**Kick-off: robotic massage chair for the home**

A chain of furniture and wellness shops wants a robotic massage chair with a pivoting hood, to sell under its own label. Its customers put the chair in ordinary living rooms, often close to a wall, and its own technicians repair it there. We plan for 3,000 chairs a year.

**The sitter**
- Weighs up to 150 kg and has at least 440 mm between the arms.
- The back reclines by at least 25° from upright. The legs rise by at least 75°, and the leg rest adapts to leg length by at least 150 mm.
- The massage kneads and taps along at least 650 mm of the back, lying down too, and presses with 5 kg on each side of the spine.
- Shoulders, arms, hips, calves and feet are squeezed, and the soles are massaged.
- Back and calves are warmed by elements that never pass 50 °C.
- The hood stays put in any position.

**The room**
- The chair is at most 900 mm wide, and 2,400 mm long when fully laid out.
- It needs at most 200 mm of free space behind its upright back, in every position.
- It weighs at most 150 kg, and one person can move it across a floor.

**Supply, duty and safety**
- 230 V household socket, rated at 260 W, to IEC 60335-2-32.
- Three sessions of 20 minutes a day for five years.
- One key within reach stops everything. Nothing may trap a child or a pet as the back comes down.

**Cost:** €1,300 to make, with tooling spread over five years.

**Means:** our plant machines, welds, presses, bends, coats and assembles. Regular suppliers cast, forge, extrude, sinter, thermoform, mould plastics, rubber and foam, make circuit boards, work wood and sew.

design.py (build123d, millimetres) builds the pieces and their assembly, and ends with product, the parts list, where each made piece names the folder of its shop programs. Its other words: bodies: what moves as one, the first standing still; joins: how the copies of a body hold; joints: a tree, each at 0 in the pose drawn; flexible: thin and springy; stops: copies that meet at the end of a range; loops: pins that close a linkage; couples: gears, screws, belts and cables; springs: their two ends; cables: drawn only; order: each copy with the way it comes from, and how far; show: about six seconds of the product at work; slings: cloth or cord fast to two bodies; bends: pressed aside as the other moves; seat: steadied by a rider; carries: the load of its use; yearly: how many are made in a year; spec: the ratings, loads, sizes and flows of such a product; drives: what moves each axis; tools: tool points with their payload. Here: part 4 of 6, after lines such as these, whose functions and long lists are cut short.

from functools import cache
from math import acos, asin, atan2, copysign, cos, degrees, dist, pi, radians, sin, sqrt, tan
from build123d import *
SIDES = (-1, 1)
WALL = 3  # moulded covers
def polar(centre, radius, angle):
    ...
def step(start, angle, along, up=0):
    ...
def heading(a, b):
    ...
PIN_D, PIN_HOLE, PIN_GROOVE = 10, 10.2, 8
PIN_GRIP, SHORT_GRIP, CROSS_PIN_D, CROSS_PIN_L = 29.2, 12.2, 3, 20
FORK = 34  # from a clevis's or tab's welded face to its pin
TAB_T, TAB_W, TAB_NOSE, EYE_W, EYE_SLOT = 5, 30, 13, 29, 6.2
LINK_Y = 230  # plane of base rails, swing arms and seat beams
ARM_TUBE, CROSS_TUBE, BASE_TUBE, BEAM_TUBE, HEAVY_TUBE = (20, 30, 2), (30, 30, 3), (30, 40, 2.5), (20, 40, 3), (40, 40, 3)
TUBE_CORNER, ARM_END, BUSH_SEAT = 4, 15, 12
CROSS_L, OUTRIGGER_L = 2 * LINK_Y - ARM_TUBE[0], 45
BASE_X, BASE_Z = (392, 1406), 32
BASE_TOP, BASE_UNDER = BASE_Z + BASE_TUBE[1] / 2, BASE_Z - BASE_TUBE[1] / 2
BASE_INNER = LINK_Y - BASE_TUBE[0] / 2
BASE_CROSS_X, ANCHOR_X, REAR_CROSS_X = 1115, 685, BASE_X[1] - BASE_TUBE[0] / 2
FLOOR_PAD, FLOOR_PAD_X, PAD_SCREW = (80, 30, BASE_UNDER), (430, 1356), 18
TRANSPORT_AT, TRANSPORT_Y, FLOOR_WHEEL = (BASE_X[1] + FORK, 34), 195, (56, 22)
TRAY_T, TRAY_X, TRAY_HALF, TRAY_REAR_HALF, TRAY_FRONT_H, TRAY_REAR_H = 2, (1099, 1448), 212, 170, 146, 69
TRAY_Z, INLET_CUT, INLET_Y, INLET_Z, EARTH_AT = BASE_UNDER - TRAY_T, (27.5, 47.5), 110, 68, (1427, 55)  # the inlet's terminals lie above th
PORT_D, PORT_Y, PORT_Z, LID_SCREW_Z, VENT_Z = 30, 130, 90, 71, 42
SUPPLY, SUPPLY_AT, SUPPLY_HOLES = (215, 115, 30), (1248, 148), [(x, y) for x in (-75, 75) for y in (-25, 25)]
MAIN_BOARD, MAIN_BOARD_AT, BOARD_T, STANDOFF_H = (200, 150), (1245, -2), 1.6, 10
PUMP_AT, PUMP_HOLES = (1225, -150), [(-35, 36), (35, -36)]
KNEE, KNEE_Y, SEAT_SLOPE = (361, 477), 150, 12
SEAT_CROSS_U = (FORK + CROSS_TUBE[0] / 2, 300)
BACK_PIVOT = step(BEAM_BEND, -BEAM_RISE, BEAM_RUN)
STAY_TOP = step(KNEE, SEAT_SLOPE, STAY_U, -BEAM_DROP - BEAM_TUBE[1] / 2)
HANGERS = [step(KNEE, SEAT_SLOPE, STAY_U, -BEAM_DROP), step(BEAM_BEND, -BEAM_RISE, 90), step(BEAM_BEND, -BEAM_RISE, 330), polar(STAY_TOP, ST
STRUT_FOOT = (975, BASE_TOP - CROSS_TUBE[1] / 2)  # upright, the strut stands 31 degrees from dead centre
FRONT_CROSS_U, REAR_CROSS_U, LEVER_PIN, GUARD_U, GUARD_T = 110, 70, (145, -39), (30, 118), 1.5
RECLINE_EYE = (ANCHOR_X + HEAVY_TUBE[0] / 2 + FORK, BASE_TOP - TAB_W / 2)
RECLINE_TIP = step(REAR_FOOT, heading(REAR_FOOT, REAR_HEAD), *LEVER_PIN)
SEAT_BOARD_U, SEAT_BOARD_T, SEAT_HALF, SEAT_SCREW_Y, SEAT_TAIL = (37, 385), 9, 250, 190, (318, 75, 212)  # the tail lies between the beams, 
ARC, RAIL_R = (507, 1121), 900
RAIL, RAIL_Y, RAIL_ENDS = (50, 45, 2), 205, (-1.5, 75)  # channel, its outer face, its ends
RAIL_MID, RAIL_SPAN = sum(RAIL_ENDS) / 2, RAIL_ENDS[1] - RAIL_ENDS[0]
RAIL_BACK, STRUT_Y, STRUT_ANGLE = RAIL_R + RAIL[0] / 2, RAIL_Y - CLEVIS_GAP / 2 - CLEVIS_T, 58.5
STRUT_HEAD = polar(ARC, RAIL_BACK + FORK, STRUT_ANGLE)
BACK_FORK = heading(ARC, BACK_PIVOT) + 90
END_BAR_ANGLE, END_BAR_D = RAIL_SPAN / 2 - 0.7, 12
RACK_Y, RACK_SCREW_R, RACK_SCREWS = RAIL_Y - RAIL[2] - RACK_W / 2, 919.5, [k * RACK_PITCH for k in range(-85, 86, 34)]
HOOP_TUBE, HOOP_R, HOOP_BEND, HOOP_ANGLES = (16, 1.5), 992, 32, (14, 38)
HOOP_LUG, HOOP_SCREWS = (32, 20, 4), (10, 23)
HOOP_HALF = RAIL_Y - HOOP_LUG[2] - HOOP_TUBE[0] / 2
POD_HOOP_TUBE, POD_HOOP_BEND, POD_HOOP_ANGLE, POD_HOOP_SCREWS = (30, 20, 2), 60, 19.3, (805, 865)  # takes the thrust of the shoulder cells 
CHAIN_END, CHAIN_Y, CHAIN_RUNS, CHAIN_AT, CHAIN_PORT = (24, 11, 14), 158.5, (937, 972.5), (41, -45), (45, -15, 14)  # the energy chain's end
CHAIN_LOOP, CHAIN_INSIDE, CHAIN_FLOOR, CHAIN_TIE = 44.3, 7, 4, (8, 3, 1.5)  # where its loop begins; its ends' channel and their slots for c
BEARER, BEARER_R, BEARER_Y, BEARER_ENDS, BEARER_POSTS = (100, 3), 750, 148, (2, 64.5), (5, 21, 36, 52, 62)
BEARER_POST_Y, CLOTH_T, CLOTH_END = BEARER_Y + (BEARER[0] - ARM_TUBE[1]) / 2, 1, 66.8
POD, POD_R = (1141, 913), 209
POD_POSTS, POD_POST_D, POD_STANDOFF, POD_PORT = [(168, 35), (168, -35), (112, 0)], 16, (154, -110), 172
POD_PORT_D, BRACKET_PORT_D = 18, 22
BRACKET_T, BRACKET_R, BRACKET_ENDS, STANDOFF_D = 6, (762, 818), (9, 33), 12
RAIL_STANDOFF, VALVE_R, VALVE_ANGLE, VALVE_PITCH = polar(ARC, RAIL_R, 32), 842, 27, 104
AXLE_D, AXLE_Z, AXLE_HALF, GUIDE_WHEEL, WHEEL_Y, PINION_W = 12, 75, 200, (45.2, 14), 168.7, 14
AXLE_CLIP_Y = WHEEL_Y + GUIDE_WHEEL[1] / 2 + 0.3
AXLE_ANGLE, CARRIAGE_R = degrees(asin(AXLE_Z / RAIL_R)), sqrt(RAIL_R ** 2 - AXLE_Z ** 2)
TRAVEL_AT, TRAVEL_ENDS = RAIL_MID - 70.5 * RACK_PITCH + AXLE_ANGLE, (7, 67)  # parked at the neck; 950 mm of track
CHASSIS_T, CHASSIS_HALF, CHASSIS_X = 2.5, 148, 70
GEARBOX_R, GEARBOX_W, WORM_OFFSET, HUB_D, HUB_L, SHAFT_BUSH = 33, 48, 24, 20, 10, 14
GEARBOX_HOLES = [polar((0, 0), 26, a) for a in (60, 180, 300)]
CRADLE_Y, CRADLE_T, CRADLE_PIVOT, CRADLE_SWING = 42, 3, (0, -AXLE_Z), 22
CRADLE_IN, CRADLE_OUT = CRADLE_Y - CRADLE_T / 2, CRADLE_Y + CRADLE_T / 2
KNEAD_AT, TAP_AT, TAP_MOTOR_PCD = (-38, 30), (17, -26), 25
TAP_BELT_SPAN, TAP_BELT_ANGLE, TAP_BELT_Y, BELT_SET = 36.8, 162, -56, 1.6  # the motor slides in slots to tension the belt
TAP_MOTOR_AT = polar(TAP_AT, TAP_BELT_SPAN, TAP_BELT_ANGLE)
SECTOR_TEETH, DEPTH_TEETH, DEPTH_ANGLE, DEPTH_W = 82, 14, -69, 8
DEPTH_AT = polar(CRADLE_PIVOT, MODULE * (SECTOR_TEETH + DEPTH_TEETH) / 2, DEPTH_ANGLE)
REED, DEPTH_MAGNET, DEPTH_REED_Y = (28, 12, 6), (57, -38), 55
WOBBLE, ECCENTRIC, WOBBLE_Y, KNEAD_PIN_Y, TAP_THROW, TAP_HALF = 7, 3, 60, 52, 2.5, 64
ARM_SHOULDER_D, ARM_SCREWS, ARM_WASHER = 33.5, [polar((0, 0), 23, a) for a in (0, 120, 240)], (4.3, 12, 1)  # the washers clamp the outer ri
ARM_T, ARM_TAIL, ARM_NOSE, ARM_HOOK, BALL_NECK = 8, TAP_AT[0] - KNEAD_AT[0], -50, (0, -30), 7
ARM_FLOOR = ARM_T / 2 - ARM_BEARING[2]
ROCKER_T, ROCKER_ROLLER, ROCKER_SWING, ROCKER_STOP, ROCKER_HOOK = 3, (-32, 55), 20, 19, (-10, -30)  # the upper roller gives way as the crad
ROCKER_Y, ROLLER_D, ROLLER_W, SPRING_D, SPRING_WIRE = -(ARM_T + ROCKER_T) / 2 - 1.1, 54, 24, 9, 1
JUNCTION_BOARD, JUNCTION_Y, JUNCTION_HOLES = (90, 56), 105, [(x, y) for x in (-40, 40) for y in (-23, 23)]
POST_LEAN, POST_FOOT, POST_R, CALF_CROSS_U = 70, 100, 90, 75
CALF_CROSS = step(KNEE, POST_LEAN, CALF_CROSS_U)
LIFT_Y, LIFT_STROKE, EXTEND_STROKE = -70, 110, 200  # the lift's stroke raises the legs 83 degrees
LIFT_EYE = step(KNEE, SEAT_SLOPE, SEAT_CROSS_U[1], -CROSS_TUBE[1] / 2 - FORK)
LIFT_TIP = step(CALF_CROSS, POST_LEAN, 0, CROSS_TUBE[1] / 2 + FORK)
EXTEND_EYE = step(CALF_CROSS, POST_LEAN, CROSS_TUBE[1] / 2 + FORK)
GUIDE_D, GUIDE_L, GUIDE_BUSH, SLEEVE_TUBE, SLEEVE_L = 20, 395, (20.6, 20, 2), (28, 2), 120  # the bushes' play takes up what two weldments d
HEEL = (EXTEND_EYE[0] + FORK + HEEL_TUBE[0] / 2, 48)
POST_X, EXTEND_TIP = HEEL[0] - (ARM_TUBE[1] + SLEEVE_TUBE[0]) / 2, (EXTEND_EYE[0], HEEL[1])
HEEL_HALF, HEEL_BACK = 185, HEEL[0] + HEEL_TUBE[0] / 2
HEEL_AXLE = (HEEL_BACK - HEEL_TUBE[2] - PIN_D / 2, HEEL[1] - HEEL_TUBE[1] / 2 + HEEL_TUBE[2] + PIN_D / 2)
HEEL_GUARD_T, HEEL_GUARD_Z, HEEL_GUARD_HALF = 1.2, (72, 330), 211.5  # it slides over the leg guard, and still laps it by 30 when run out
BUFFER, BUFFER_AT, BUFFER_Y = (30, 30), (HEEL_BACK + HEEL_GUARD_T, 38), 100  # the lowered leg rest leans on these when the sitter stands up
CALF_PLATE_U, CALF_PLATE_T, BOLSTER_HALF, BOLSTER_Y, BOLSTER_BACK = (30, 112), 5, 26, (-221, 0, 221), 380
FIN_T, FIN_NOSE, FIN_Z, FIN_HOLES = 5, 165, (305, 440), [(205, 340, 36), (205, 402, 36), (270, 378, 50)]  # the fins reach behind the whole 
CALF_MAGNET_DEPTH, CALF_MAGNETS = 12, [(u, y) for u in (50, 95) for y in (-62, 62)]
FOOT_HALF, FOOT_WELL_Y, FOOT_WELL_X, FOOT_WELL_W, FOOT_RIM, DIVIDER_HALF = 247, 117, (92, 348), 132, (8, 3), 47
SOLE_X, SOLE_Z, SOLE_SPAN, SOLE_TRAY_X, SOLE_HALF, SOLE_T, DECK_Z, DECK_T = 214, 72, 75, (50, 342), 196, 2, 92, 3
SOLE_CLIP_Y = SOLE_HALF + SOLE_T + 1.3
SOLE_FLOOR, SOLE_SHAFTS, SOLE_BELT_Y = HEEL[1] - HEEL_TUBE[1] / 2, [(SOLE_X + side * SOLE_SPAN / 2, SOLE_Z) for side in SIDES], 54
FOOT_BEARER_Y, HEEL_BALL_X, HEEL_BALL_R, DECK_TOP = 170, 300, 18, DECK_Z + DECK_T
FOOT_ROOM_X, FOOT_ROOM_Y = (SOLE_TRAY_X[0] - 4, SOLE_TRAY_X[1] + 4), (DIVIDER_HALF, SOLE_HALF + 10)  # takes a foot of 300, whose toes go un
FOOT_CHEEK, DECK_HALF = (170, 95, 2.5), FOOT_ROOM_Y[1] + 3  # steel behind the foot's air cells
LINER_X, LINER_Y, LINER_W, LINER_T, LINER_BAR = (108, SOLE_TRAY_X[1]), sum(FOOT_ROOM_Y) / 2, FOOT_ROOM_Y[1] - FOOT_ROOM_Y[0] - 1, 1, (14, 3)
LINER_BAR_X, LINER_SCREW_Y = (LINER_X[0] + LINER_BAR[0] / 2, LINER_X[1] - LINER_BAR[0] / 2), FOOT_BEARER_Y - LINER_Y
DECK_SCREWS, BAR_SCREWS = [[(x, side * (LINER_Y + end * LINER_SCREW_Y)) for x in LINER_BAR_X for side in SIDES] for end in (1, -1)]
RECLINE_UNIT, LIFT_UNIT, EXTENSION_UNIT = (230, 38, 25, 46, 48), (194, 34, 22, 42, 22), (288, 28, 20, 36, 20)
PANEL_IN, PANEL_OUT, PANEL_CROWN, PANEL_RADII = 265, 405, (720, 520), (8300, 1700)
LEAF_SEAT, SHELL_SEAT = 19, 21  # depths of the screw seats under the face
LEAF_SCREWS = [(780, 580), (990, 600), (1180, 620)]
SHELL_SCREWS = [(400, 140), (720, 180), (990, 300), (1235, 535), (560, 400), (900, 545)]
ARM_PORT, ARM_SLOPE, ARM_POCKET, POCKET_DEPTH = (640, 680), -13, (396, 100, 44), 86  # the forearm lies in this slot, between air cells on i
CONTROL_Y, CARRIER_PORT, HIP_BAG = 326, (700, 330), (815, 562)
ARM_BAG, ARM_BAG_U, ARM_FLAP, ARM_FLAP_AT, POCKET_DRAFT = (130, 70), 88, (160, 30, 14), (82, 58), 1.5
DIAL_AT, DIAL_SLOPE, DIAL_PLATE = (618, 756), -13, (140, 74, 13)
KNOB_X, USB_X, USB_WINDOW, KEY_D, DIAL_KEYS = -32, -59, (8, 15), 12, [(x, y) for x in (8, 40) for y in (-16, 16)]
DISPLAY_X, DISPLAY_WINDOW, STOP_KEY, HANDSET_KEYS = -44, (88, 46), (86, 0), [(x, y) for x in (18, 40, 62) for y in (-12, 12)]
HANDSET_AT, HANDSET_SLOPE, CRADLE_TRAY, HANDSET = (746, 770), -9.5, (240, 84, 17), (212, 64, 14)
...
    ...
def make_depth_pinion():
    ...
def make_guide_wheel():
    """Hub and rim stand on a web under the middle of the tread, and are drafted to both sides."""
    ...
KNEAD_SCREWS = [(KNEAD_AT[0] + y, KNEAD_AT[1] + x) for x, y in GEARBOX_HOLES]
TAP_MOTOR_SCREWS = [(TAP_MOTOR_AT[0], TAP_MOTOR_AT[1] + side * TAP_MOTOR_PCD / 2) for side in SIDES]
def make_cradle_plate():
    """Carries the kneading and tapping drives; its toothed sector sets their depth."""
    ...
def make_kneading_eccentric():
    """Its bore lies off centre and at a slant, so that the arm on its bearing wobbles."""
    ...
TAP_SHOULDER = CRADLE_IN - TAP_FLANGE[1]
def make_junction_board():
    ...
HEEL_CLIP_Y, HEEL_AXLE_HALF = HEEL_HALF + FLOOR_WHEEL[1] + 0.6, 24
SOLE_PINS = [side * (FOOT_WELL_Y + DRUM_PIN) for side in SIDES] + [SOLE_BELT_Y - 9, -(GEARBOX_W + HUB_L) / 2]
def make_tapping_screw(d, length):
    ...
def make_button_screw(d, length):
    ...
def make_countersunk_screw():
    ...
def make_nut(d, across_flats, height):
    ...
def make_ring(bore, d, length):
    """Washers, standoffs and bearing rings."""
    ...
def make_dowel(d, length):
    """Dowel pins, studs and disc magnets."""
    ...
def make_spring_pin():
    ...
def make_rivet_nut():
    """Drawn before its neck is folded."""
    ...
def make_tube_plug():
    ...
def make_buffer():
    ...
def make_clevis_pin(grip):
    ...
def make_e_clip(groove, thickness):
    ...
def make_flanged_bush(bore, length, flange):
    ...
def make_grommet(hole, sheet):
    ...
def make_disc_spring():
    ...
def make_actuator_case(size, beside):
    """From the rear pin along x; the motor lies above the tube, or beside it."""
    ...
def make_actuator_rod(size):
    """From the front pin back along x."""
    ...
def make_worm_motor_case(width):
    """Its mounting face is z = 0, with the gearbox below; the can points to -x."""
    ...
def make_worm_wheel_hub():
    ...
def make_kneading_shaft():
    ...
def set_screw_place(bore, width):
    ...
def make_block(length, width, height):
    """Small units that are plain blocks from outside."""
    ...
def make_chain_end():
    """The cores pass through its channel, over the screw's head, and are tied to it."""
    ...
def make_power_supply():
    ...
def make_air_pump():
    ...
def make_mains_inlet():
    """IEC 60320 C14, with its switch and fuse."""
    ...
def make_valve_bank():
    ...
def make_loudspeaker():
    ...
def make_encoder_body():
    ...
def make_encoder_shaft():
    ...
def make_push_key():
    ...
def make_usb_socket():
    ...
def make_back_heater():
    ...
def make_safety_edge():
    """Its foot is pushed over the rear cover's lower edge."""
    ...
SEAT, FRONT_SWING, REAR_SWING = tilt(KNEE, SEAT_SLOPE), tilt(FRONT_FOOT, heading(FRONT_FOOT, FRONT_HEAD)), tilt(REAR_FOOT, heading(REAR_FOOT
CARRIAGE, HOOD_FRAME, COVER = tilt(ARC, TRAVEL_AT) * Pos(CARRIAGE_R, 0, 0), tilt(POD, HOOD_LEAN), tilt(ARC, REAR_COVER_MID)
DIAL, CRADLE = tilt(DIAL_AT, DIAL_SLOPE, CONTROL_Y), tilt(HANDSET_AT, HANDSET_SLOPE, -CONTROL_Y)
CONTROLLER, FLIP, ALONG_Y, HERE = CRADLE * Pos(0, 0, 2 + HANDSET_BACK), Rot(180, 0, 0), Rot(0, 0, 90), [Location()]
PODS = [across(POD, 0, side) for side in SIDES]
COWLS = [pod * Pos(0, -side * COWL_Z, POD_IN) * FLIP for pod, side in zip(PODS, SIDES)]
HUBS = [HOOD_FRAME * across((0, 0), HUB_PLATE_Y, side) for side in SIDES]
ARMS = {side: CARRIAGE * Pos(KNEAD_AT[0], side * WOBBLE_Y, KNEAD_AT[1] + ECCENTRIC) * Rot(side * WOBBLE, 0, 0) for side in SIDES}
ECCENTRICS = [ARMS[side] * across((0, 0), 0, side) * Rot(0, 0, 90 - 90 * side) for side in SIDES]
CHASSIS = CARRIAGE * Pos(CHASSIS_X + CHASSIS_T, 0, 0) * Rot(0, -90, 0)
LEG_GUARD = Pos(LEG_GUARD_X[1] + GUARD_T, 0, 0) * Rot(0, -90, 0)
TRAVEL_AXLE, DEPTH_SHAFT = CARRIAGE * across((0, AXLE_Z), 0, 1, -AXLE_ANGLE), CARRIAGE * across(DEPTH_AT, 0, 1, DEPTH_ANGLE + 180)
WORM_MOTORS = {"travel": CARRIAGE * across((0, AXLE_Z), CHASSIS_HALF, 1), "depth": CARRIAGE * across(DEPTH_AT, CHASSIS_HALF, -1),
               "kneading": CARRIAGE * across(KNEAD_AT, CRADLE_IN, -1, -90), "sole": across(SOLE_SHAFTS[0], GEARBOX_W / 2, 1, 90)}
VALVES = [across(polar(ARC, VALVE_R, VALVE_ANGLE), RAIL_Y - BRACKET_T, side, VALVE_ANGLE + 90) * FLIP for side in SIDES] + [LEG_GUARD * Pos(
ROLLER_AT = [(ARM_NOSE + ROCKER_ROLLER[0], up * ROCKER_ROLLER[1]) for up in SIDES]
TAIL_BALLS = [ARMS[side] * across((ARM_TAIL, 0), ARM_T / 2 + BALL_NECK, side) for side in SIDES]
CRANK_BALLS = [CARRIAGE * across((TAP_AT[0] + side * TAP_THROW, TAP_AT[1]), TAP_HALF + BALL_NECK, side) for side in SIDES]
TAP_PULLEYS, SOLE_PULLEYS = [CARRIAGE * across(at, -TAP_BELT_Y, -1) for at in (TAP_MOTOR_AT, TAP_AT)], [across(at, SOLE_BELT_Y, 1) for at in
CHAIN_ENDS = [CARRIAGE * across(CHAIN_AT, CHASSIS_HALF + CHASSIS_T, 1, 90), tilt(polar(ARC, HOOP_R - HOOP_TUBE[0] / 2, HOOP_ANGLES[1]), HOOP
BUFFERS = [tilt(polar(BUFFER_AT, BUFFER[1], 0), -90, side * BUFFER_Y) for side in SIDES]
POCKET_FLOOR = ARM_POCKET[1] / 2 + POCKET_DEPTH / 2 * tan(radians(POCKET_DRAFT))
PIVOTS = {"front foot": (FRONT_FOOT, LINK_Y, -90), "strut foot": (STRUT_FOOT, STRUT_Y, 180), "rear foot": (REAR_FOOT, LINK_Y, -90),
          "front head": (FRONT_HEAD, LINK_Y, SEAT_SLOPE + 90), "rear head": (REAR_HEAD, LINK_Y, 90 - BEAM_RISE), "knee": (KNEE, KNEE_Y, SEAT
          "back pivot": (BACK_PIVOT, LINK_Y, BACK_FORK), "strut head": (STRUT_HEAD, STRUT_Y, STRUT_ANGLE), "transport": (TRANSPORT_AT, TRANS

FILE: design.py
ACTUATORS = {"recline": (RECLINE_EYE, RECLINE_TIP, 0), "lift": (LIFT_EYE, LIFT_TIP, LIFT_Y), "extension": (EXTEND_EYE, EXTEND_TIP, 0)}
CLEVIS_PINS = [across(at, y, side) * (FLIP if at == STRUT_FOOT else Location()) * Pos(0, 0, PIN_GRIP / 2 - 0.1) for at, y, _ in PIVOTS.values() for side in SIDES]
ACTUATOR_PINS = [across(at, y + EYE_W / 2, 1, 180 * (at in (LIFT_EYE, EXTEND_EYE))) for eye, tip, y in ACTUATORS.values() for at in (eye, tip)]
ROLLER_PINS = [ARMS[side] * across(at, ROCKER_Y + ROCKER_T / 2, side) for side in SIDES for at in ROLLER_AT]
ROLLER_MIDS = [pin * Pos(0, 0, -(ROCKER_T + PIN_GRIP) / 2) for pin in ROLLER_PINS]
ROCKER_PINS = [ARMS[side] * across((ARM_NOSE, 0), ROCKER_Y - ROCKER_T / 2, side) * FLIP for side in SIDES]
ARM_FACES = [ARMS[side] * across((0, 0), ARM_T / 2, side) for side in SIDES]


def pairs(points, y, frame=Location(), angle=0):
    """Frames on both sides, the sitter's left first, with z pointing outward."""
    return [frame * across(at, y, side, angle) for at in points for side in SIDES]


def across_tubes(points, y, frame=Location(), angle=0):
    """The same for stock that lies along x."""
    return [place * Rot(0, -90, 0) for place in pairs(points, y, frame, angle)]


def clip_on(pin, grip):
    return pin * Pos(0, 0, -grip - 1.025)


def cross_pin(frame, z):
    return frame * Pos(-CROSS_PIN_L / 2, 0, z) * Rot(0, 90, 0)


POD_POST_AT, BEARER_MID = [(POD[0] + x, POD[1] + z) for x, z in POD_POSTS], sum(BEARER_ENDS) / 2
AXLES = [(0, AXLE_Z), CRADLE_PIVOT]
HOOD_STACK = HUB_PLATE_T + FRICTION_WASHER[2]
PLACES = {
    # Base
    "Base rail": [Pos(BASE_X[0], side * LINK_Y, BASE_Z) for side in SIDES],
    "Base cross tube": [Pos(x, 0, BASE_Z) * ALONG_Y for x in (BASE_CROSS_X, REAR_CROSS_X)],
    "Buffer tube": [Pos(BUFFER_AT[0] + BUFFER[1] + BASE_TUBE[0] / 2, 0, BASE_Z) * ALONG_Y],
    "Buffer": BUFFERS,
    "Buffer screw": [buffer * Pos(0, 0, 5) for buffer in BUFFERS],
    "Anchor tube": [Pos(ANCHOR_X, 0, BASE_Z) * ALONG_Y],
    "Tube plug": [tilt((x, BASE_Z), 90 * end, side * LINK_Y) for x, end in zip(BASE_X, SIDES) for side in SIDES],
    "Outrigger": [place * Pos(-OUTRIGGER_L, 0, 0) for place in across_tubes([polar(STRUT_FOOT, FORK + CROSS_TUBE[0] / 2, 0)], BASE_INNER)]
                 + across_tubes([step(BACK_PIVOT, BACK_FORK, -FORK - CROSS_TUBE[1] / 2)], RAIL_Y, angle=BACK_FORK),
    "Clevis": [tilt(at, way + 90, side * y) * Pos(0, 0, -FORK) for at, y, way in PIVOTS.values() for side in SIDES],
    "Actuator tab": [flat_at(y, TAB_T, at, way) for at, y, way in ((RECLINE_EYE, 0, 0), (LIFT_EYE, LIFT_Y, SEAT_SLOPE + 90), (LIFT_TIP, LIFT_Y, POST_LEAN - 90), (EXTEND_EYE, 0, POST_LEAN), (EXTEND_TIP, 0, 180))],
    "Pivot pin": CLEVIS_PINS + ACTUATOR_PINS,
    "Roller pin": ROLLER_PINS,
    "Rocker pin": ROCKER_PINS,
    "Pin clip": [clip_on(pin, PIN_GRIP) for pin in CLEVIS_PINS + ACTUATOR_PINS + ROLLER_PINS] + [clip_on(pin, SHORT_GRIP) for pin in ROCKER_PINS] + pairs([HEEL_AXLE], HEEL_CLIP_Y + 0.025),
    "Pivot bush": [across(at, side * y * face + ARM_TUBE[0] / 2, face) for at, y, _ in list(PIVOTS.values())[:-1] for side in SIDES for face in SIDES],
    "Power tray": [Pos(0, 0, TRAY_Z)],
    "Floor pad": [Pos(x, side * LINK_Y, BASE_UNDER) * FLIP for x in FLOOR_PAD_X for side in SIDES],
    "Pad screw": [Pos(x + end * PAD_SCREW, side * LINK_Y, BASE_UNDER - 5) * FLIP for x in FLOOR_PAD_X for side in SIDES for end in SIDES],
    "Rivet nut": [Pos(x + end * PAD_SCREW, side * LINK_Y, BASE_UNDER) * FLIP for x in FLOOR_PAD_X for end in SIDES for side in SIDES] + [SEAT * Pos(*at, CROSS_TUBE[1] / 2) for at in SEAT_SCREWS] + BUFFERS,
    "Floor wheel": pairs([TRANSPORT_AT], TRANSPORT_Y) + pairs([HEEL_AXLE], HEEL_HALF + 0.3 + FLOOR_WHEEL[1] / 2),
    "Power supply": [Pos(*SUPPLY_AT, BASE_UNDER)],
    "Air pump": [Pos(*PUMP_AT, BASE_UNDER)],
    "Tray screw, thread lock": [Pos(*at, TRAY_Z) * FLIP for at in TRAY_SCREWS],
    "Board standoff": [Pos(*at, TRAY_Z) for at in BOARD_POSTS] + [CHASSIS * Pos(x, JUNCTION_Y + y, 0) for x, y in JUNCTION_HOLES],
    "Main board": [Pos(*MAIN_BOARD_AT, TRAY_Z + STANDOFF_H)],
    "Board screw": [Pos(*at, TRAY_Z + STANDOFF_H + BOARD_T) for at in BOARD_POSTS] + [CHASSIS * Pos(x, JUNCTION_Y + y, STANDOFF_H + BOARD_T) for x, y in JUNCTION_HOLES],
    "Mains inlet": [tilt((TRAY_X[1] + TRAY_T, INLET_Z), 90, INLET_Y)],
    "Earth stud": [Pos(*EARTH_AT, TRAY_Z)],
    "Earth tag": [Pos(*EARTH_AT, BASE_UNDER)],
    "Earth nut": [Pos(*EARTH_AT, BASE_UNDER + 0.8)],
    "Grommet": [tilt((TRAY_X[0] - TRAY_T, PORT_Z), 90, side * PORT_Y) for side in SIDES],
    "Base cover screw": [place * FLIP for place in pairs([(x, BASE_Z) for x in BASE_COVER_SCREWS], BASE_INNER)],
    "Lid screw": [tilt((TRAY_X[1] + TRAY_T, LID_SCREW_Z), 90, side * LID_SCREW_Y) for side in SIDES],
    # Linkage and seat
    "Front swing arm": [Pos(0, side * LINK_Y, 0) * FRONT_SWING for side in SIDES],
    "Rear swing arm": [Pos(0, side * LINK_Y, 0) * REAR_SWING for side in SIDES],
    "Front swing tube": [FRONT_SWING * Pos(FRONT_CROSS_U, 0, 0) * ALONG_Y],
    "Rear swing tube": [REAR_SWING * Pos(REAR_CROSS_U, 0, 0) * ALONG_Y],
    "Recline lever": [REAR_SWING * flat_at(0, TAB_T)],
    "Swing guard": [REAR_SWING * Pos(sum(GUARD_U) / 2, side * (LINK_Y / 2 + 6), -BEAM_TUBE[1] / 2 - GUARD_T) for side in SIDES],
    "Back strut": [tilt(STRUT_FOOT, heading(STRUT_FOOT, STRUT_HEAD), side * STRUT_Y) for side in SIDES],
    **{f"{name.title()} actuator": [tilt(eye, heading(eye, tip), y)] for name, (eye, tip, y) in ACTUATORS.items()},
    **{f"{name.title()} actuator rod": [tilt(tip, heading(tip, eye), y)] for name, (eye, tip, y) in ACTUATORS.items()},
    "Seat beam": [Pos(0, side * LINK_Y, 0) * BEAM for side in SIDES],
    "Seat cross tube": [SEAT * Pos(u, 0, 0) * ALONG_Y for u in SEAT_CROSS_U],
    "Panel stay": [tilt(STAY_TOP, SEAT_SLOPE + 90, side * LINK_Y) for side in SIDES],
    "Panel hanger": across_tubes(HANGERS, LINK_Y - BEAM_TUBE[0] / 2),
    "Hanger screw": [place * FLIP for place in pairs(HANGERS, LINK_Y - BEAM_TUBE[0] / 2)],
    "Seat board": [SEAT * Pos(0, 0, CROSS_TUBE[1] / 2)],
    "Seat screw": [SEAT * Pos(*at, CROSS_TUBE[1] / 2 + SEAT_BOARD_T) for at in SEAT_SCREWS],
    "Seat pad": [SEAT],
    "Knee flap": [tilt(FLAP_FOOT, FLAP_SLOPE)],
    "Hip flap": [tilt(*HIP_FLAP_AT)],
    # Side panels and controls
    "Shell screw": [across(at, panel_y(at) - SHELL_SEAT - WALL, side) * FLIP for at in SHELL_SCREWS for side in SIDES],
    "Leaf screw": [across(at, panel_y(at) - LEAF_SEAT, side) * FLIP for at in LEAF_SCREWS for side in SIDES],
    "Arm air cell": [tilt(ARM_PORT, ARM_SLOPE, side * (PANEL_IN + POCKET_DEPTH / 2)) * Pos(0, 0, up * POCKET_FLOOR) * Rot(-side * up * POCKET_DRAFT, 0, 0) * Pos(end * ARM_BAG_U, 0, -up * BAG_H) * Rot(0, 0, 90 + 90 * end)
                     for end in SIDES for up in SIDES for side in SIDES],
    "Arm flap": [place * FLIP for place in pairs([step(ARM_PORT, ARM_SLOPE, end * ARM_FLAP_AT[0], up * ARM_FLAP_AT[1]) for end in SIDES for up in SIDES], PANEL_IN, angle=ARM_SLOPE)],
    "Hip air cell": pairs([HIP_BAG], PANEL_IN - BAG_H, angle=ARM_SLOPE),
    "Air cell": [p for y in CALF_BAG_Y for p in pairs([CALF_BAG], y, angle=90)] + [p for y in FOOT_BAG_Y for p in pairs([FOOT_BAG], y)],
    "Shoulder air cell": pairs([(POD[0] - 30, POD[1] - 10)], POD_IN - BAG_H, angle=90),
    "Dial plate": [DIAL],
    "Dial encoder": [DIAL * Pos(KNOB_X, 0, DIAL_PLATE[2] - 2)],
    "Dial encoder shaft": [DIAL * Pos(KNOB_X, 0, DIAL_PLATE[2] - 2)],
    "Encoder nut": [DIAL * Pos(KNOB_X, 0, DIAL_PLATE[2])],
    "Dial knob": [DIAL * Pos(KNOB_X, 0, DIAL_PLATE[2] + 1.5)],
    "Knob ring": [DIAL * Pos(KNOB_X, 0, DIAL_PLATE[2] + 4.5)],
    "USB socket": [DIAL * Pos(USB_X, 0, DIAL_PLATE[2])],
    "Control key": [DIAL * Pos(*at, DIAL_PLATE[2]) for at in DIAL_KEYS] + [CONTROLLER * Pos(*at, HANDSET[2]) for at in HANDSET_KEYS],
    "Stop button": [CONTROLLER * Pos(*STOP_KEY, HANDSET[2])],
    "Handset cradle": [CRADLE * Pos(0, 0, CRADLE_TRAY[2]) * FLIP],
    "Handset case": [CONTROLLER],
    "Handset back": [CONTROLLER * FLIP],
    "Handset screw": [CONTROLLER * FLIP * Pos(*at, 2) for at in HANDSET_SCREWS],
    "Cord grip": [CONTROLLER * FLIP * Pos(*CORD_PORT, HANDSET_BACK - 2)],
    "Display": [CONTROLLER * Pos(DISPLAY_X, 0, HANDSET[2] - 2) * FLIP],

    # Back
    "Track rail": [tilt(ARC, RAIL_MID, side * RAIL_Y) * Rot(90 - 90 * side, 0, 0) for side in SIDES],
    "Rack": [tilt(ARC, RAIL_MID, side * RACK_Y) * Rot(90 + 90 * side, 0, 0) for side in SIDES],
    "Rack screw": pairs([polar(ARC, RACK_SCREW_R, RAIL_MID + a) for a in RACK_SCREWS], RAIL_Y),
    "Guard hoop": [tilt(polar(ARC, RAIL_BACK, a), a) * Rot(90 * turn, 0, 0) * Pos(0, 0, -HOOP_HALF) for a, turn in zip(HOOP_ANGLES, (1, -1))],
    "Hoop lug": [flat_at(side * (RAIL_Y - HOOP_LUG[2] / 2), HOOP_LUG[2], polar(ARC, RAIL_BACK, a), a) for a in HOOP_ANGLES for side in SIDES],
    "Hoop screw": pairs([polar(ARC, RAIL_BACK + x, a) for a in HOOP_ANGLES for x in HOOP_SCREWS], RAIL_Y),
    "Pod hoop": [tilt(polar(ARC, POD_HOOP_FOOT, POD_HOOP_ANGLE), POD_HOOP_ANGLE) * Rot(90, 0, 0) * Pos(0, 0, -POD_HOOP_HALF)],
    "Pod hoop screw, thread lock": pairs([polar(ARC, r, POD_HOOP_ANGLE) for r in POD_HOOP_SCREWS], RAIL_Y + POD_HOOP_TUBE[2]),
    "Pad bearer": [tilt(ARC, BEARER_MID, side * BEARER_Y) for side in SIDES],
    "Bearer post": [tilt(polar(ARC, BEARER_R + BEARER[1], a), a, side * BEARER_POST_Y) * Rot(90, 0, 0) for a in BEARER_POSTS for side in SIDES],
    "End bar": [across(polar(ARC, RAIL_R, RAIL_MID + end * END_BAR_ANGLE), RAIL[2] - RAIL_Y, 1) for end in SIDES],
    "End bar screw, thread lock": pairs([polar(ARC, RAIL_R, RAIL_MID + end * END_BAR_ANGLE) for end in SIDES], RAIL_Y),
    "Pod bracket": [flat_at(side * (RAIL_Y - BRACKET_T / 2), BRACKET_T, ARC) for side in SIDES],
    "Bracket grommet": pairs([(POD[0] + POD_PORT, POD[1])], RAIL_Y - BRACKET_T),
    "Pod post": pairs(POD_POST_AT, RAIL_Y),
    "Surround standoff": pairs(SURROUND_SCREWS, RAIL_Y),
    "Surround screw": pairs(SURROUND_SCREWS, SURROUND_Y),
    "Valve bank": VALVES,
    "Valve screw": [bank * Pos(end * VALVE_PITCH / 2, 0, 3) for bank in VALVES[:2] for end in SIDES],
    "Leg valve stud": [VALVES[2] * Pos(end * VALVE_PITCH / 2, 0, -GUARD_T) for end in SIDES],
    "Leg valve nut": [VALVES[2] * Pos(end * VALVE_PITCH / 2, 0, 3) for end in SIDES],
    "Limit magnet": [tilt(polar(ARC, RAIL_R - RAIL[0] / 2, a), a - 90, 8 + RAIL_Y - RAIL[1]) for a in TRAVEL_ENDS],
    "Rear cover": [COVER],
    "Rear cover screw": [COVER * facing(at + X * WALL, X) for at in REAR_SCREWS],
    "Safety edge": [COVER],
    "Lower cover": [LOWER_FRAME],
    "Lower cover screw": [LOWER_FRAME * screw for screw in LOWER_SCREWS],
    "Back pad": [tilt(ARC, PAD_MID)],
    "Back cloth": [tilt(polar(ARC, BEARER_R, CLOTH_END), CLOTH_END - 90)],
    "Back heater": [tilt(ARC, sum(HEATER_ANGLES) / 2, side * HEATER_Y) for side in SIDES],
    "Head flap": [tilt(ARC, PILLOW_MID)],
    "Pillow": [tilt(ARC, PILLOW_MID)],
    # Pods and hood
    "Pod housing": PODS,
    "Pod ring": PODS,
    "Pod strap": [pod * Pos(0, 0, STRAP_Y) for pod in PODS],
    "Hood stub": [pod * Pos(0, 0, STRAP_Y + STRAP_T) for pod in PODS],
    "Hood stop pin": across_tubes([(POD[0] + STOP_R, POD[1])], STRAP_Y),
    "Stop web": [pod * Pos(STUB_PROFILE[1][0], STOP_WEB[1] / 2, STRAP_Y + STRAP_T) * Rot(90, 0, 0) for pod in PODS],
    "Strap screw": pairs(POD_POST_AT, STRAP_Y + STRAP_T),
    "Housing screw": [pod * Pos(*at, POD_IN) * FLIP for pod in PODS for at in HOUSING_SCREWS],
    "Ring screw": [pod * Pos(*at, STRAP_Y + STRAP_T + WALL) for pod in PODS for at in RING_SCREWS],
    "Speaker cowl": COWLS,
    "Loudspeaker": [cowl * Pos(0, 0, COWL[2] - WALL) for cowl in COWLS],
    "Cowl screw": [cowl * Pos(end * COWL_SCREW_X, 0, -WALL) * FLIP for cowl in COWLS for end in SIDES],
    "Hub plate": [HOOD_FRAME * flat_at(side * (HUB_PLATE_Y + HUB_PLATE_T / 2), HUB_PLATE_T) for side in SIDES],
    "Friction washer": [hub * Pos(0, 0, z) for z in (-FRICTION_WASHER[2], HUB_PLATE_T) for hub in HUBS],
    "Pressure plate": [pod * Pos(0, 0, HUB_PLATE_Y + z) for z in (-FRICTION_WASHER[2] - PRESSURE_T, HOOD_STACK) for pod in PODS],
    "Disc spring": [hub * Pos(0, 0, HOOD_STACK + PRESSURE_T) for hub in HUBS],
    "Hood nut, thread lock": [hub * Pos(0, 0, HOOD_STACK + PRESSURE_T + DISC_SPRING[3]) for hub in HUBS],
    "Hood arch": [HOOD_FRAME * ARCH],
    "Arch screw, thread lock": pairs(HUB_BOLTS, HUB_PLATE_Y + HUB_PLATE_T, HOOD_FRAME),
    "Hood band": [HOOD_FRAME],
    "Band screw": [HOOD_FRAME * seat for seat in BAND_SEATS],
    "Hood crown": [HOOD_FRAME],
    "Crown screw": [HOOD_FRAME * Pos(0, side * CROWN_SCREW_Y, CROWN_SEAT - ARCH_BAR[1]) * FLIP for side in SIDES],
    "Hood rim": [HOOD_FRAME * rim for rim in RIMS],
    "Rim screw": [HOOD_FRAME * rim * Pos(*at, RIM_T) for rim in RIMS for at in RIM_POINTS],
    "Hood cheek": [HOOD_FRAME * Rot(0, 0, 90 - 90 * side) for side in SIDES],
    "Cheek screw": pairs(CHEEK_SCREWS, HUB_PLATE_Y + HUB_PLATE_T + WALL, HOOD_FRAME),
    "Hub cap": [HOOD_FRAME * across((0, 0), HUB_Y, side) * Rot(0, 0, 90 + 90 * side) for side in SIDES],
    "Hood lamp": [HOOD_FRAME * Pos(-13, 0, CROWN_SEAT - ARCH_BAR[1]) * FLIP * ALONG_Y],
    "Scent cartridge": [HOOD_FRAME * Pos(8, 0, CROWN_SEAT - ARCH_BAR[1]) * FLIP * ALONG_Y],
    # Carriage
    "Carriage chassis": [CHASSIS],
    "Junction board": [CHASSIS * Pos(0, JUNCTION_Y, STANDOFF_H)],
    "Chain end": CHAIN_ENDS,
    "Chain screw, thread lock": [CHAIN_ENDS[0] * Pos(0, 0, CHAIN_FLOOR)],
    "Chain hoop screw": [CHAIN_ENDS[1] * Pos(0, 0, CHAIN_FLOOR)],
    "Chassis grommet": [CARRIAGE * across(CHAIN_PORT[:2], CHASSIS_HALF, 1)],
    "Limit switch": [CARRIAGE * across((-18, 0), CHASSIS_HALF + CHASSIS_T, 1, 90), CHASSIS * Pos(DEPTH_MAGNET[1], DEPTH_REED_Y, CHASSIS_T)],
    "Depth magnet": [CARRIAGE * across(DEPTH_MAGNET, CRADLE_OUT, 1)],
    "Travel axle": [TRAVEL_AXLE],
    "Cradle axle": [CARRIAGE * across(CRADLE_PIVOT, 0, 1)],
    "Depth shaft": [DEPTH_SHAFT],
    "Inner spacer": across_tubes([CRADLE_PIVOT], CRADLE_OUT + 1.15, CARRIAGE),
    "Shim washer": pairs(AXLES, CHASSIS_HALF + CHASSIS_T, CARRIAGE)[1:],
    "Travel pinion": pairs([(0, AXLE_Z)], PINION_Y, CARRIAGE, -AXLE_ANGLE),
    "Depth pinion": pairs([DEPTH_AT], DEPTH_PINION_Y, CARRIAGE, DEPTH_ANGLE + 180),
    "Guide wheel": pairs(AXLES, WHEEL_Y, CARRIAGE),
    "Axle clip": pairs([CRADLE_PIVOT], AXLE_CLIP_Y + 0.025, CARRIAGE) + pairs(SOLE_SHAFTS, SOLE_CLIP_Y + 0.025, angle=90),
    "Shaft bush": [CARRIAGE * across(at, CHASSIS_HALF + CHASSIS_T, side) for at, side in (((0, AXLE_Z), -1), (DEPTH_AT, 1))] + pairs([CRADLE_PIVOT], CRADLE_OUT, CARRIAGE) + pairs(SOLE_SHAFTS, SOLE_HALF + SOLE_T),
    **{f"{name.title()} motor": [place] for name, place in WORM_MOTORS.items()},
    **{f"{name.title()} motor hub": [WORM_MOTORS[name] * Rot(0, 0, turn)] for name, turn in (("travel", -AXLE_ANGLE), ("depth", -DEPTH_ANGLE), ("sole", 0))},
    "Kneading motor shaft": [CARRIAGE * across(KNEAD_AT, 0, 1)],
    "Gearbox screw, thread lock": [WORM_MOTORS[name] * Pos(*at, t) for name, t in (("travel", CHASSIS_T), ("depth", CHASSIS_T), ("sole", 3)) for at in GEARBOX_HOLES] + pairs(KNEAD_SCREWS, CRADLE_OUT, CARRIAGE),
    "Cross pin": [cross_pin(TRAVEL_AXLE, z) for z in TRAVEL_PINS] + [cross_pin(DEPTH_SHAFT, z) for z in DEPTH_PINS] + [cross_pin(CARRIAGE * across(KNEAD_AT, 0, 1), side * KNEAD_PIN_Y) for side in SIDES]
                 + [cross_pin(across(at, 0, 1, 90), z) for at, pins in zip(SOLE_SHAFTS, (SOLE_PINS, SOLE_PINS[:3])) for z in pins],
    "Cradle plate": [CARRIAGE * flat_at(side * CRADLE_Y, CRADLE_T) for side in SIDES],
    "Kneading eccentric": ECCENTRICS,
    "Arm bearing inner ring": [place * Pos(0, 0, ARM_FLOOR) for place in ECCENTRICS],
    "Arm bearing outer ring": [place * Pos(0, 0, ARM_FLOOR) for place in ECCENTRICS],
    "Bearing circlip": [place * Pos(0, 0, ARM_T / 2 + 0.05) for place in ECCENTRICS],
    "Bearing washer": [face * Pos(*at) for face in ARM_FACES for at in ARM_SCREWS],
    "Bearing screw, thread lock": [face * Pos(*at, ARM_WASHER[2]) for face in ARM_FACES for at in ARM_SCREWS],
    "Kneading arm": [face * Pos(0, 0, -ARM_T) for face in ARM_FACES],
    "Rocker bush": [face * Pos(ARM_NOSE, 0, -ARM_T) * FLIP for face in ARM_FACES],
    "Roller rocker": [ARMS[side] * flat_at(side * ROCKER_Y, ROCKER_T, (ARM_NOSE, 0)) for side in SIDES],
    "Massage roller": ROLLER_MIDS,
    "Roller bush": [mid * turn * Pos(0, 0, ROLLER_W / 2) for mid in ROLLER_MIDS for turn in (Location(), FLIP)],
    "Rocker stop pin": [ARMS[side] * across((ARM_NOSE + ROCKER_STOP, 0), ARM_T / 2 - 12, side) for side in SIDES],
    "Spring post": [ARMS[side] * across(at, y, side) for at, y in ((ARM_HOOK, -ARM_T / 2), ((ARM_NOSE + ROCKER_HOOK[0], ROCKER_HOOK[1]), ROCKER_Y - ROCKER_T / 2)) for side in SIDES],
    "Rocker spring": [ARMS[side] * tilt((ARM_HOOK[0] - 2, ARM_HOOK[1]), -90, side * (ARM_T + SPRING_D + 1) / 2) for side in SIDES],
    "Tapping shaft": [CARRIAGE * across(TAP_AT, 0, 1)],
    "Tap bearing inner ring": pairs([TAP_AT], TAP_SHOULDER, CARRIAGE),
    "Tap bearing outer ring": pairs([TAP_AT], TAP_SHOULDER, CARRIAGE),
    "Tapping motor": [CARRIAGE * across(TAP_MOTOR_AT, CRADLE_IN, -1)],
    "Tapping motor rotor": [CARRIAGE * across(TAP_MOTOR_AT, CRADLE_IN, -1)],
    "Tapping motor screw, thread lock": [CARRIAGE * across(at, CRADLE_OUT, -1) for at in TAP_MOTOR_SCREWS],
    "Motor pulley": TAP_PULLEYS[:1],
    "Tapping pulley": TAP_PULLEYS[1:],
    "Pulley set screw, thread lock": [place * set_screw_place(*size) for place, size in zip(TAP_PULLEYS, ((5, 6), (AXLE_D, 6)))],
    "Tapping belt": [CARRIAGE * across(TAP_AT, -TAP_BELT_Y, -1, TAP_BELT_ANGLE)],
    "Link ball": TAIL_BALLS + CRANK_BALLS,
    "Tapping link": [facing(low.position, (high.position - low.position).cross(Y).cross(high.position - low.position), high.position - low.position) for high, low in zip(TAIL_BALLS, CRANK_BALLS)],
    "Link screw, thread lock": [ball * Pos(0, 0, BALL_NECK) for ball in TAIL_BALLS + CRANK_BALLS],
    # Leg rest
    "Leg post": [tilt(KNEE, POST_LEAN, side * KNEE_Y) * FLIP * Pos(-ARM_END, 0, 0) for side in SIDES],
    "Calf cross tube": [tilt(CALF_CROSS, POST_LEAN) * ALONG_Y],
    "Calf plate": [CALF_PLATE],
    "Calf grommet": [CALF_PLATE * Pos(HEATER_PORT[0], side * BOLSTER_Y[2] / 2 - HEATER_PORT[1], CALF_PLATE_T) * FLIP for side in SIDES],
    "Bolster fin": [flat_at(y, FIN_T) for y in BOLSTER_Y],
    "Calf bolster": [Pos(0, y, 0) for y in BOLSTER_Y],
    "Calf pad": [Pos(0, side * BOLSTER_Y[2] / 2, 0) for side in SIDES],
    "Calf heater": [Pos(-CALF_HEATER[2] / 2 - 0.2, side * BOLSTER_Y[2] / 2, 0) * Pos(CALF_SLIT) * Rot(0, 0, 0.6) * Pos(0, CALF_HEATER[1] / 2 + 1, 0) * Rot(0, 90, 0) for side in SIDES],
    "Calf magnet": [CALF_FACE.location * Pos(u, y - side * BOLSTER_Y[2] / 2, CALF_MAGNET_DEPTH - 3) for side in SIDES for u, y in CALF_MAGNETS],
    "Guide sleeve": [tilt((HEEL[0], POST_FOOT), -90, side * KNEE_Y) for side in SIDES],
    "Guide bush": [Pos(HEEL[0], side * KNEE_Y, z) * turn for z, turn in ((POST_FOOT, FLIP), (POST_FOOT + SLEEVE_L, Location())) for side in SIDES],
    "Leg guard": [LEG_GUARD],
    "Foot guide": [tilt((HEEL[0], SOLE_FLOOR), -90, side * KNEE_Y) for side in SIDES],
    "Heel tube": [Pos(*xyz(HEEL)) * ALONG_Y],
    "Foot bearer": [Pos(0, side * FOOT_BEARER_Y, HEEL[1]) for side in SIDES],
    "Heel axle": pairs([HEEL_AXLE], HEEL_CLIP_Y + 3.5 - HEEL_AXLE_HALF),
    "Heel guard": [Pos(HEEL_BACK + HEEL_GUARD_T, 0, 0) * Rot(0, -90, 0)],
    "Sole tray": [Pos(0, 0, SOLE_FLOOR - SOLE_T)],
    "Sole motor bracket": [flat_at(GEARBOX_W / 2 + 1.5, 3, SOLE_SHAFTS[0])],
    "Sole shaft": [across(at, 0, 1, 90) for at in SOLE_SHAFTS],
    "Sole roller": pairs(SOLE_SHAFTS, FOOT_WELL_Y, angle=90),
    "Sole pulley": SOLE_PULLEYS,
    "Sole belt": [across(SOLE_SHAFTS[0], SOLE_BELT_Y, 1)],
    "Deck post": [Pos(*at, SOLE_FLOOR + ARM_TUBE[1]) for at in DECK_SCREWS],
    "Foot deck": [Pos(0, 0, DECK_Z)],
    "Foot cheek": [flat_at(side * y, FOOT_CHEEK[2], (FOOT_BAG[0], DECK_TOP)) for y in (FOOT_ROOM_Y[0] - FOOT_CHEEK[2] / 2, FOOT_ROOM_Y[1] + FOOT_CHEEK[2] / 2) for side in SIDES],
    "Liner bar": [Pos(x, side * LINER_Y, DECK_TOP + LINER_T) for x in LINER_BAR_X for side in SIDES],
    "Deck screw": [Pos(*at, DECK_TOP + LINER_T + LINER_BAR[1]) for at in DECK_SCREWS + BAR_SCREWS],
    "Heel ball": [Pos(HEEL_BALL_X, side * FOOT_WELL_Y, DECK_TOP - 2) for side in SIDES],
    "Sole liner": [Pos(LINER_X[0], side * LINER_Y, DECK_TOP) for side in SIDES],
    **{name: HERE for name in ("Rear lid", "Foot box")},
    **{f"{side} {name}": HERE for side in ("Left", "Right") for name in ("base cover", "side carrier", "side shell", "leaf insert", "arm border", "back surround")},
    **{f"{side} bright trim": [TRIM] for side in ("Left", "Right")},
}

if __name__ == "__main__":
    assembly = Compound(children=[
        *[place * make_base_rail() for place in PLACES["Base rail"]],  # Base rail
        *[place * make_base_cross_tube() for place in PLACES["Base cross tube"]],  # Base cross tube
        *[place * make_buffer_tube() for place in PLACES["Buffer tube"]],  # Buffer tube
        *[place * make_buffer() for place in PLACES["Buffer"]],  # Buffer
        *[place * make_button_screw(5, 20) for place in PLACES["Buffer screw"]],  # Buffer screw
        *[place * make_anchor_tube() for place in PLACES["Anchor tube"]],  # Anchor tube
        *[place * make_tube_plug() for place in PLACES["Tube plug"]],  # Tube plug
        *[place * make_outrigger() for place in PLACES["Outrigger"]],  # Outrigger
        *[place * make_clevis() for place in PLACES["Clevis"]],  # Clevis
        *[place * make_actuator_tab() for place in PLACES["Actuator tab"]],  # Actuator tab
        *[place * make_clevis_pin(PIN_GRIP) for place in PLACES["Pivot pin"]],  # Pivot pin
        *[place * make_clevis_pin(PIN_GRIP) for place in PLACES["Roller pin"]],  # Roller pin
        *[place * make_clevis_pin(SHORT_GRIP) for place in PLACES["Rocker pin"]],  # Rocker pin
        *[place * make_e_clip(PIN_GROOVE, 1) for place in PLACES["Pin clip"]],  # Pin clip
        *[place * make_flanged_bush(PIN_D, 7, 18) for place in PLACES["Pivot bush"]],  # Pivot bush
        *[place * make_power_tray() for place in PLACES["Power tray"]],  # Power tray
        *[place * make_floor_pad() for place in PLACES["Floor pad"]],  # Floor pad
        *[place * make_button_screw(5, 20) for place in PLACES["Pad screw"]],  # Pad screw
        *[place * make_rivet_nut() for place in PLACES["Rivet nut"]],  # Rivet nut
        *[place * make_floor_wheel() for place in PLACES["Floor wheel"]],  # Floor wheel
        *[place * make_power_supply() for place in PLACES["Power supply"]],  # Power supply
        *[place * make_air_pump() for place in PLACES["Air pump"]],  # Air pump
        *[place * make_button_screw(4, 6) for place in PLACES["Tray screw, thread lock"]],  # Tray screw, thread lock
        *[place * make_ring(3, 4.2, STANDOFF_H) for place in PLACES["Board standoff"]],  # Board standoff
        *[place * make_main_board() for place in PLACES["Main board"]],  # Main board
        *[place * make_button_screw(3, 6) for place in PLACES["Board screw"]],  # Board screw
        *[place * make_mains_inlet() for place in PLACES["Mains inlet"]],  # Mains inlet
        *[place * make_dowel(4, 10) for place in PLACES["Earth stud"]],  # Earth stud
        *[place * make_ring(4.3, 9, 0.8) for place in PLACES["Earth tag"]],  # Earth tag
        *[place * make_nut(4, 7, 3.2) for place in PLACES["Earth nut"]],  # Earth nut
        *[place * make_grommet(PORT_D, TRAY_T) for place in PLACES["Grommet"]],  # Grommet
        *[place * make_tapping_screw(3.9, 38) for place in PLACES["Base cover screw"]],  # Base cover screw
        *[place * make_tapping_screw(4.2, 16) for place in PLACES["Lid screw"]],  # Lid screw
        *[place * make_front_swing_arm() for place in PLACES["Front swing arm"]],  # Front swing arm
        *[place * make_rear_swing_arm() for place in PLACES["Rear swing arm"]],  # Rear swing arm
        *[place * make_front_swing_tube() for place in PLACES["Front swing tube"]],  # Front swing tube
        *[place * make_rear_swing_tube() for place in PLACES["Rear swing tube"]],  # Rear swing tube
        *[place * make_recline_lever() for place in PLACES["Recline lever"]],  # Recline lever
        *[place * make_swing_guard() for place in PLACES["Swing guard"]],  # Swing guard
        *[place * make_back_strut() for place in PLACES["Back strut"]],  # Back strut
        *[place * make_actuator_case(RECLINE_UNIT, 0) for place in PLACES["Recline actuator"]],  # Recline actuator
        *[place * make_actuator_case(LIFT_UNIT, 1) for place in PLACES["Lift actuator"]],  # Lift actuator
        *[place * make_actuator_case(EXTENSION_UNIT, -1) for place in PLACES["Extension actuator"]],  # Extension actuator
        *[place * make_actuator_rod(RECLINE_UNIT) for place in PLACES["Recline actuator rod"]],  # Recline actuator rod
        *[place * make_actuator_rod(LIFT_UNIT) for place in PLACES["Lift actuator rod"]],  # Lift actuator rod
        *[place * make_actuator_rod(EXTENSION_UNIT) for place in PLACES["Extension actuator rod"]],  # Extension actuator rod
        *[place * make_seat_beam() for place in PLACES["Seat beam"]],  # Seat beam
        *[place * make_seat_cross_tube() for place in PLACES["Seat cross tube"]],  # Seat cross tube
        *[place * make_panel_stay() for place in PLACES["Panel stay"]],  # Panel stay
        *[place * make_panel_hanger() for place in PLACES["Panel hanger"]],  # Panel hanger
        *[place * make_tapping_screw(6.3, 60) for place in PLACES["Hanger screw"]],  # Hanger screw
        *[place * make_seat_board() for place in PLACES["Seat board"]],  # Seat board
        *[place * make_button_screw(5, 25) for place in PLACES["Seat screw"]],  # Seat screw

        *[place * make_seat_pad() for place in PLACES["Seat pad"]],  # Seat pad
        *[place * make_knee_flap() for place in PLACES["Knee flap"]],  # Knee flap
        *[place * make_hip_flap() for place in PLACES["Hip flap"]],  # Hip flap
        *[place * make_tapping_screw(4.2, 16) for place in PLACES["Shell screw"]],  # Shell screw
        *[place * make_tapping_screw(4.2, 13) for place in PLACES["Leaf screw"]],  # Leaf screw
        *[place * make_air_cell() for place in PLACES["Air cell"]],  # Air cell
        *[place * make_arm_air_cell() for place in PLACES["Arm air cell"]],  # Arm air cell
        *[place * make_arm_flap() for place in PLACES["Arm flap"]],  # Arm flap
        *[place * make_shoulder_air_cell() for place in PLACES["Hip air cell"]],  # Hip air cell
        *[place * make_shoulder_air_cell() for place in PLACES["Shoulder air cell"]],  # Shoulder air cell
        *[place * make_dial_plate() for place in PLACES["Dial plate"]],  # Dial plate
        *[place * make_encoder_body() for place in PLACES["Dial encoder"]],  # Dial encoder
        *[place * make_encoder_shaft() for place in PLACES["Dial encoder shaft"]],  # Dial encoder shaft
        *[place * make_nut(7, 10, 2) for place in PLACES["Encoder nut"]],  # Encoder nut
        *[place * make_dial_knob() for place in PLACES["Dial knob"]],  # Dial knob
        *[place * make_ring(9.3, 10.1, 4) for place in PLACES["Knob ring"]],  # Knob ring
        *[place * make_usb_socket() for place in PLACES["USB socket"]],  # USB socket
        *[place * make_push_key() for place in PLACES["Control key"]],  # Control key
        *[place * make_push_key() for place in PLACES["Stop button"]],  # Stop button
        *[place * make_handset_cradle() for place in PLACES["Handset cradle"]],  # Handset cradle
        *[place * make_handset_case() for place in PLACES["Handset case"]],  # Handset case
        *[place * make_handset_back() for place in PLACES["Handset back"]],  # Handset back
        *[place * make_tapping_screw(2.9, 9.5) for place in PLACES["Handset screw"]],  # Handset screw
        *[place * make_grommet(CORD_PORT_D, 2) for place in PLACES["Cord grip"]],  # Cord grip
        *[place * make_block(98, 54, 9) for place in PLACES["Display"]],  # Display
        *[place * make_track_rail() for place in PLACES["Track rail"]],  # Track rail
        *[place * make_rack() for place in PLACES["Rack"]],  # Rack
        *[place * make_tapping_screw(2.9, 13) for place in PLACES["Rack screw"]],  # Rack screw
        *[place * make_guard_hoop() for place in PLACES["Guard hoop"]],  # Guard hoop
        *[place * make_hoop_lug() for place in PLACES["Hoop lug"]],  # Hoop lug
        *[place * make_tapping_screw(4.8, 13) for place in PLACES["Hoop screw"]],  # Hoop screw
        *[place * make_pod_hoop() for place in PLACES["Pod hoop"]],  # Pod hoop
        *[place * make_button_screw(6, 8) for place in PLACES["Pod hoop screw, thread lock"]],  # Pod hoop screw, thread lock
        *[place * make_pad_bearer() for place in PLACES["Pad bearer"]],  # Pad bearer
        *[place * make_bearer_post() for place in PLACES["Bearer post"]],  # Bearer post
        *[place * make_end_bar() for place in PLACES["End bar"]],  # End bar
        *[place * make_button_screw(6, 12) for place in PLACES["End bar screw, thread lock"]],  # End bar screw, thread lock
        *[place * make_pod_bracket() for place in PLACES["Pod bracket"]],  # Pod bracket
        *[place * make_grommet(BRACKET_PORT_D, BRACKET_T) for place in PLACES["Bracket grommet"]],  # Bracket grommet
        *[place * make_pod_post() for place in PLACES["Pod post"]],  # Pod post
        *[place * make_surround_standoff() for place in PLACES["Surround standoff"]],  # Surround standoff
        *[place * make_button_screw(5, 12) for place in PLACES["Surround screw"]],  # Surround screw
        *[place * make_valve_bank() for place in PLACES["Valve bank"]],  # Valve bank
        *[place * make_button_screw(4, 8) for place in PLACES["Valve screw"]],  # Valve screw
        *[place * make_dowel(4, 10) for place in PLACES["Leg valve stud"]],  # Leg valve stud
        *[place * make_nut(4, 7, 3.2) for place in PLACES["Leg valve nut"]],  # Leg valve nut
        *[place * make_dowel(12, 3) for place in PLACES["Limit magnet"]],  # Limit magnet
        *[place * make_rear_cover() for place in PLACES["Rear cover"]],  # Rear cover
        *[place * make_tapping_screw(4.8, 13) for place in PLACES["Rear cover screw"]],  # Rear cover screw
        *[place * make_safety_edge() for place in PLACES["Safety edge"]],  # Safety edge
        *[place * make_lower_cover() for place in PLACES["Lower cover"]],  # Lower cover
        *[place * make_tapping_screw(4.8, 9.5) for place in PLACES["Lower cover screw"]],  # Lower cover screw
        *[place * make_back_pad() for place in PLACES["Back pad"]],  # Back pad
        *[place * make_back_cloth() for place in PLACES["Back cloth"]],  # Back cloth
        *[place * make_back_heater() for place in PLACES["Back heater"]],  # Back heater
        *[place * make_head_flap() for place in PLACES["Head flap"]],  # Head flap
        *[place * make_pillow() for place in PLACES["Pillow"]],  # Pillow
        *[place * make_pod_housing() for place in PLACES["Pod housing"]],  # Pod housing
        *[place * make_pod_ring() for place in PLACES["Pod ring"]],  # Pod ring
        *[place * make_pod_strap() for place in PLACES["Pod strap"]],  # Pod strap
        *[place * make_hood_stub() for place in PLACES["Hood stub"]],  # Hood stub
        *[place * make_hood_stop_pin() for place in PLACES["Hood stop pin"]],  # Hood stop pin
        *[place * make_stop_web() for place in PLACES["Stop web"]],  # Stop web
        *[place * make_button_screw(8, 20) for place in PLACES["Strap screw"]],  # Strap screw
        *[place * make_countersunk_screw() for place in PLACES["Housing screw"]],  # Housing screw
        *[place * make_button_screw(3, 6) for place in PLACES["Ring screw"]],  # Ring screw
        *[place * make_speaker_cowl() for place in PLACES["Speaker cowl"]],  # Speaker cowl
        *[place * make_loudspeaker() for place in PLACES["Loudspeaker"]],  # Loudspeaker
        *[place * make_tapping_screw(4.2, 13) for place in PLACES["Cowl screw"]],  # Cowl screw
        *[place * make_hub_plate() for place in PLACES["Hub plate"]],  # Hub plate
        *[place * make_ring(*FRICTION_WASHER) for place in PLACES["Friction washer"]],  # Friction washer
        *[place * make_pressure_plate() for place in PLACES["Pressure plate"]],  # Pressure plate
        *[place * make_disc_spring() for place in PLACES["Disc spring"]],  # Disc spring
        *[place * make_nut(STUB_THREAD[0], 24, 8) for place in PLACES["Hood nut, thread lock"]],  # Hood nut, thread lock
        *[place * make_hood_arch() for place in PLACES["Hood arch"]],  # Hood arch
        *[place * make_button_screw(4, 8) for place in PLACES["Arch screw, thread lock"]],  # Arch screw, thread lock
        *[place * make_hood_band() for place in PLACES["Hood band"]],  # Hood band
        *[place * make_button_screw(4, 14) for place in PLACES["Band screw"]],  # Band screw
        *[place * make_hood_crown() for place in PLACES["Hood crown"]],  # Hood crown
        *[place * make_tapping_screw(4.2, 19) for place in PLACES["Crown screw"]],  # Crown screw
        *[place * make_hood_rim() for place in PLACES["Hood rim"]],  # Hood rim
        *[place * make_tapping_screw(2.5, 13) for place in PLACES["Rim screw"]],  # Rim screw
        *[place * make_hood_cheek() for place in PLACES["Hood cheek"]],  # Hood cheek
        *[place * make_button_screw(4, 8) for place in PLACES["Cheek screw"]],  # Cheek screw
        *[place * make_hub_cap() for place in PLACES["Hub cap"]],  # Hub cap
        *[place * make_block(160, 10, 4) for place in PLACES["Hood lamp"]],  # Hood lamp
        *[place * make_block(70, 22, 12) for place in PLACES["Scent cartridge"]],  # Scent cartridge
        *[place * make_carriage_chassis() for place in PLACES["Carriage chassis"]],  # Carriage chassis
        *[place * make_junction_board() for place in PLACES["Junction board"]],  # Junction board
        *[place * make_chain_end() for place in PLACES["Chain end"]],  # Chain end
        *[place * make_button_screw(4, 8) for place in PLACES["Chain screw, thread lock"]],  # Chain screw, thread lock
        *[place * make_tapping_screw(3.5, 9.5) for place in PLACES["Chain hoop screw"]],  # Chain hoop screw
        *[place * make_grommet(CHAIN_PORT[2], CHASSIS_T) for place in PLACES["Chassis grommet"]],  # Chassis grommet
        *[place * make_block(*REED) for place in PLACES["Limit switch"]],  # Limit switch
        *[place * make_dowel(12, 3) for place in PLACES["Depth magnet"]],  # Depth magnet
        *[place * make_travel_axle() for place in PLACES["Travel axle"]],  # Travel axle
        *[place * make_cradle_axle() for place in PLACES["Cradle axle"]],  # Cradle axle
        *[place * make_depth_shaft() for place in PLACES["Depth shaft"]],  # Depth shaft
        *[place * make_inner_spacer() for place in PLACES["Inner spacer"]],  # Inner spacer
        *[place * make_ring(AXLE_D + 0.1, 18, 1) for place in PLACES["Shim washer"]],  # Shim washer
        *[place * make_travel_pinion() for place in PLACES["Travel pinion"]],  # Travel pinion
        *[place * make_depth_pinion() for place in PLACES["Depth pinion"]],  # Depth pinion
        *[place * make_guide_wheel() for place in PLACES["Guide wheel"]],  # Guide wheel
        *[place * make_e_clip(10, 1.2) for place in PLACES["Axle clip"]],  # Axle clip
        *[place * make_flanged_bush(AXLE_D, 7, 20) for place in PLACES["Shaft bush"]],  # Shaft bush
        *[place * make_worm_motor_case(GEARBOX_W) for place in PLACES["Travel motor"]],  # Travel motor
        *[place * make_worm_motor_case(GEARBOX_W) for place in PLACES["Depth motor"]],  # Depth motor
        *[place * make_worm_motor_case(2 * CRADLE_IN) for place in PLACES["Kneading motor"]],  # Kneading motor
        *[place * make_worm_motor_case(GEARBOX_W) for place in PLACES["Sole motor"]],  # Sole motor
        *[place * make_worm_wheel_hub() for place in PLACES["Travel motor hub"]],  # Travel motor hub
        *[place * make_worm_wheel_hub() for place in PLACES["Depth motor hub"]],  # Depth motor hub
        *[place * make_worm_wheel_hub() for place in PLACES["Sole motor hub"]],  # Sole motor hub
        *[place * make_kneading_shaft() for place in PLACES["Kneading motor shaft"]],  # Kneading motor shaft
        *[place * make_button_screw(5, 12) for place in PLACES["Gearbox screw, thread lock"]],  # Gearbox screw, thread lock
        *[place * make_spring_pin() for place in PLACES["Cross pin"]],  # Cross pin
        *[place * make_cradle_plate() for place in PLACES["Cradle plate"]],  # Cradle plate
        *[place * make_kneading_eccentric() for place in PLACES["Kneading eccentric"]],  # Kneading eccentric
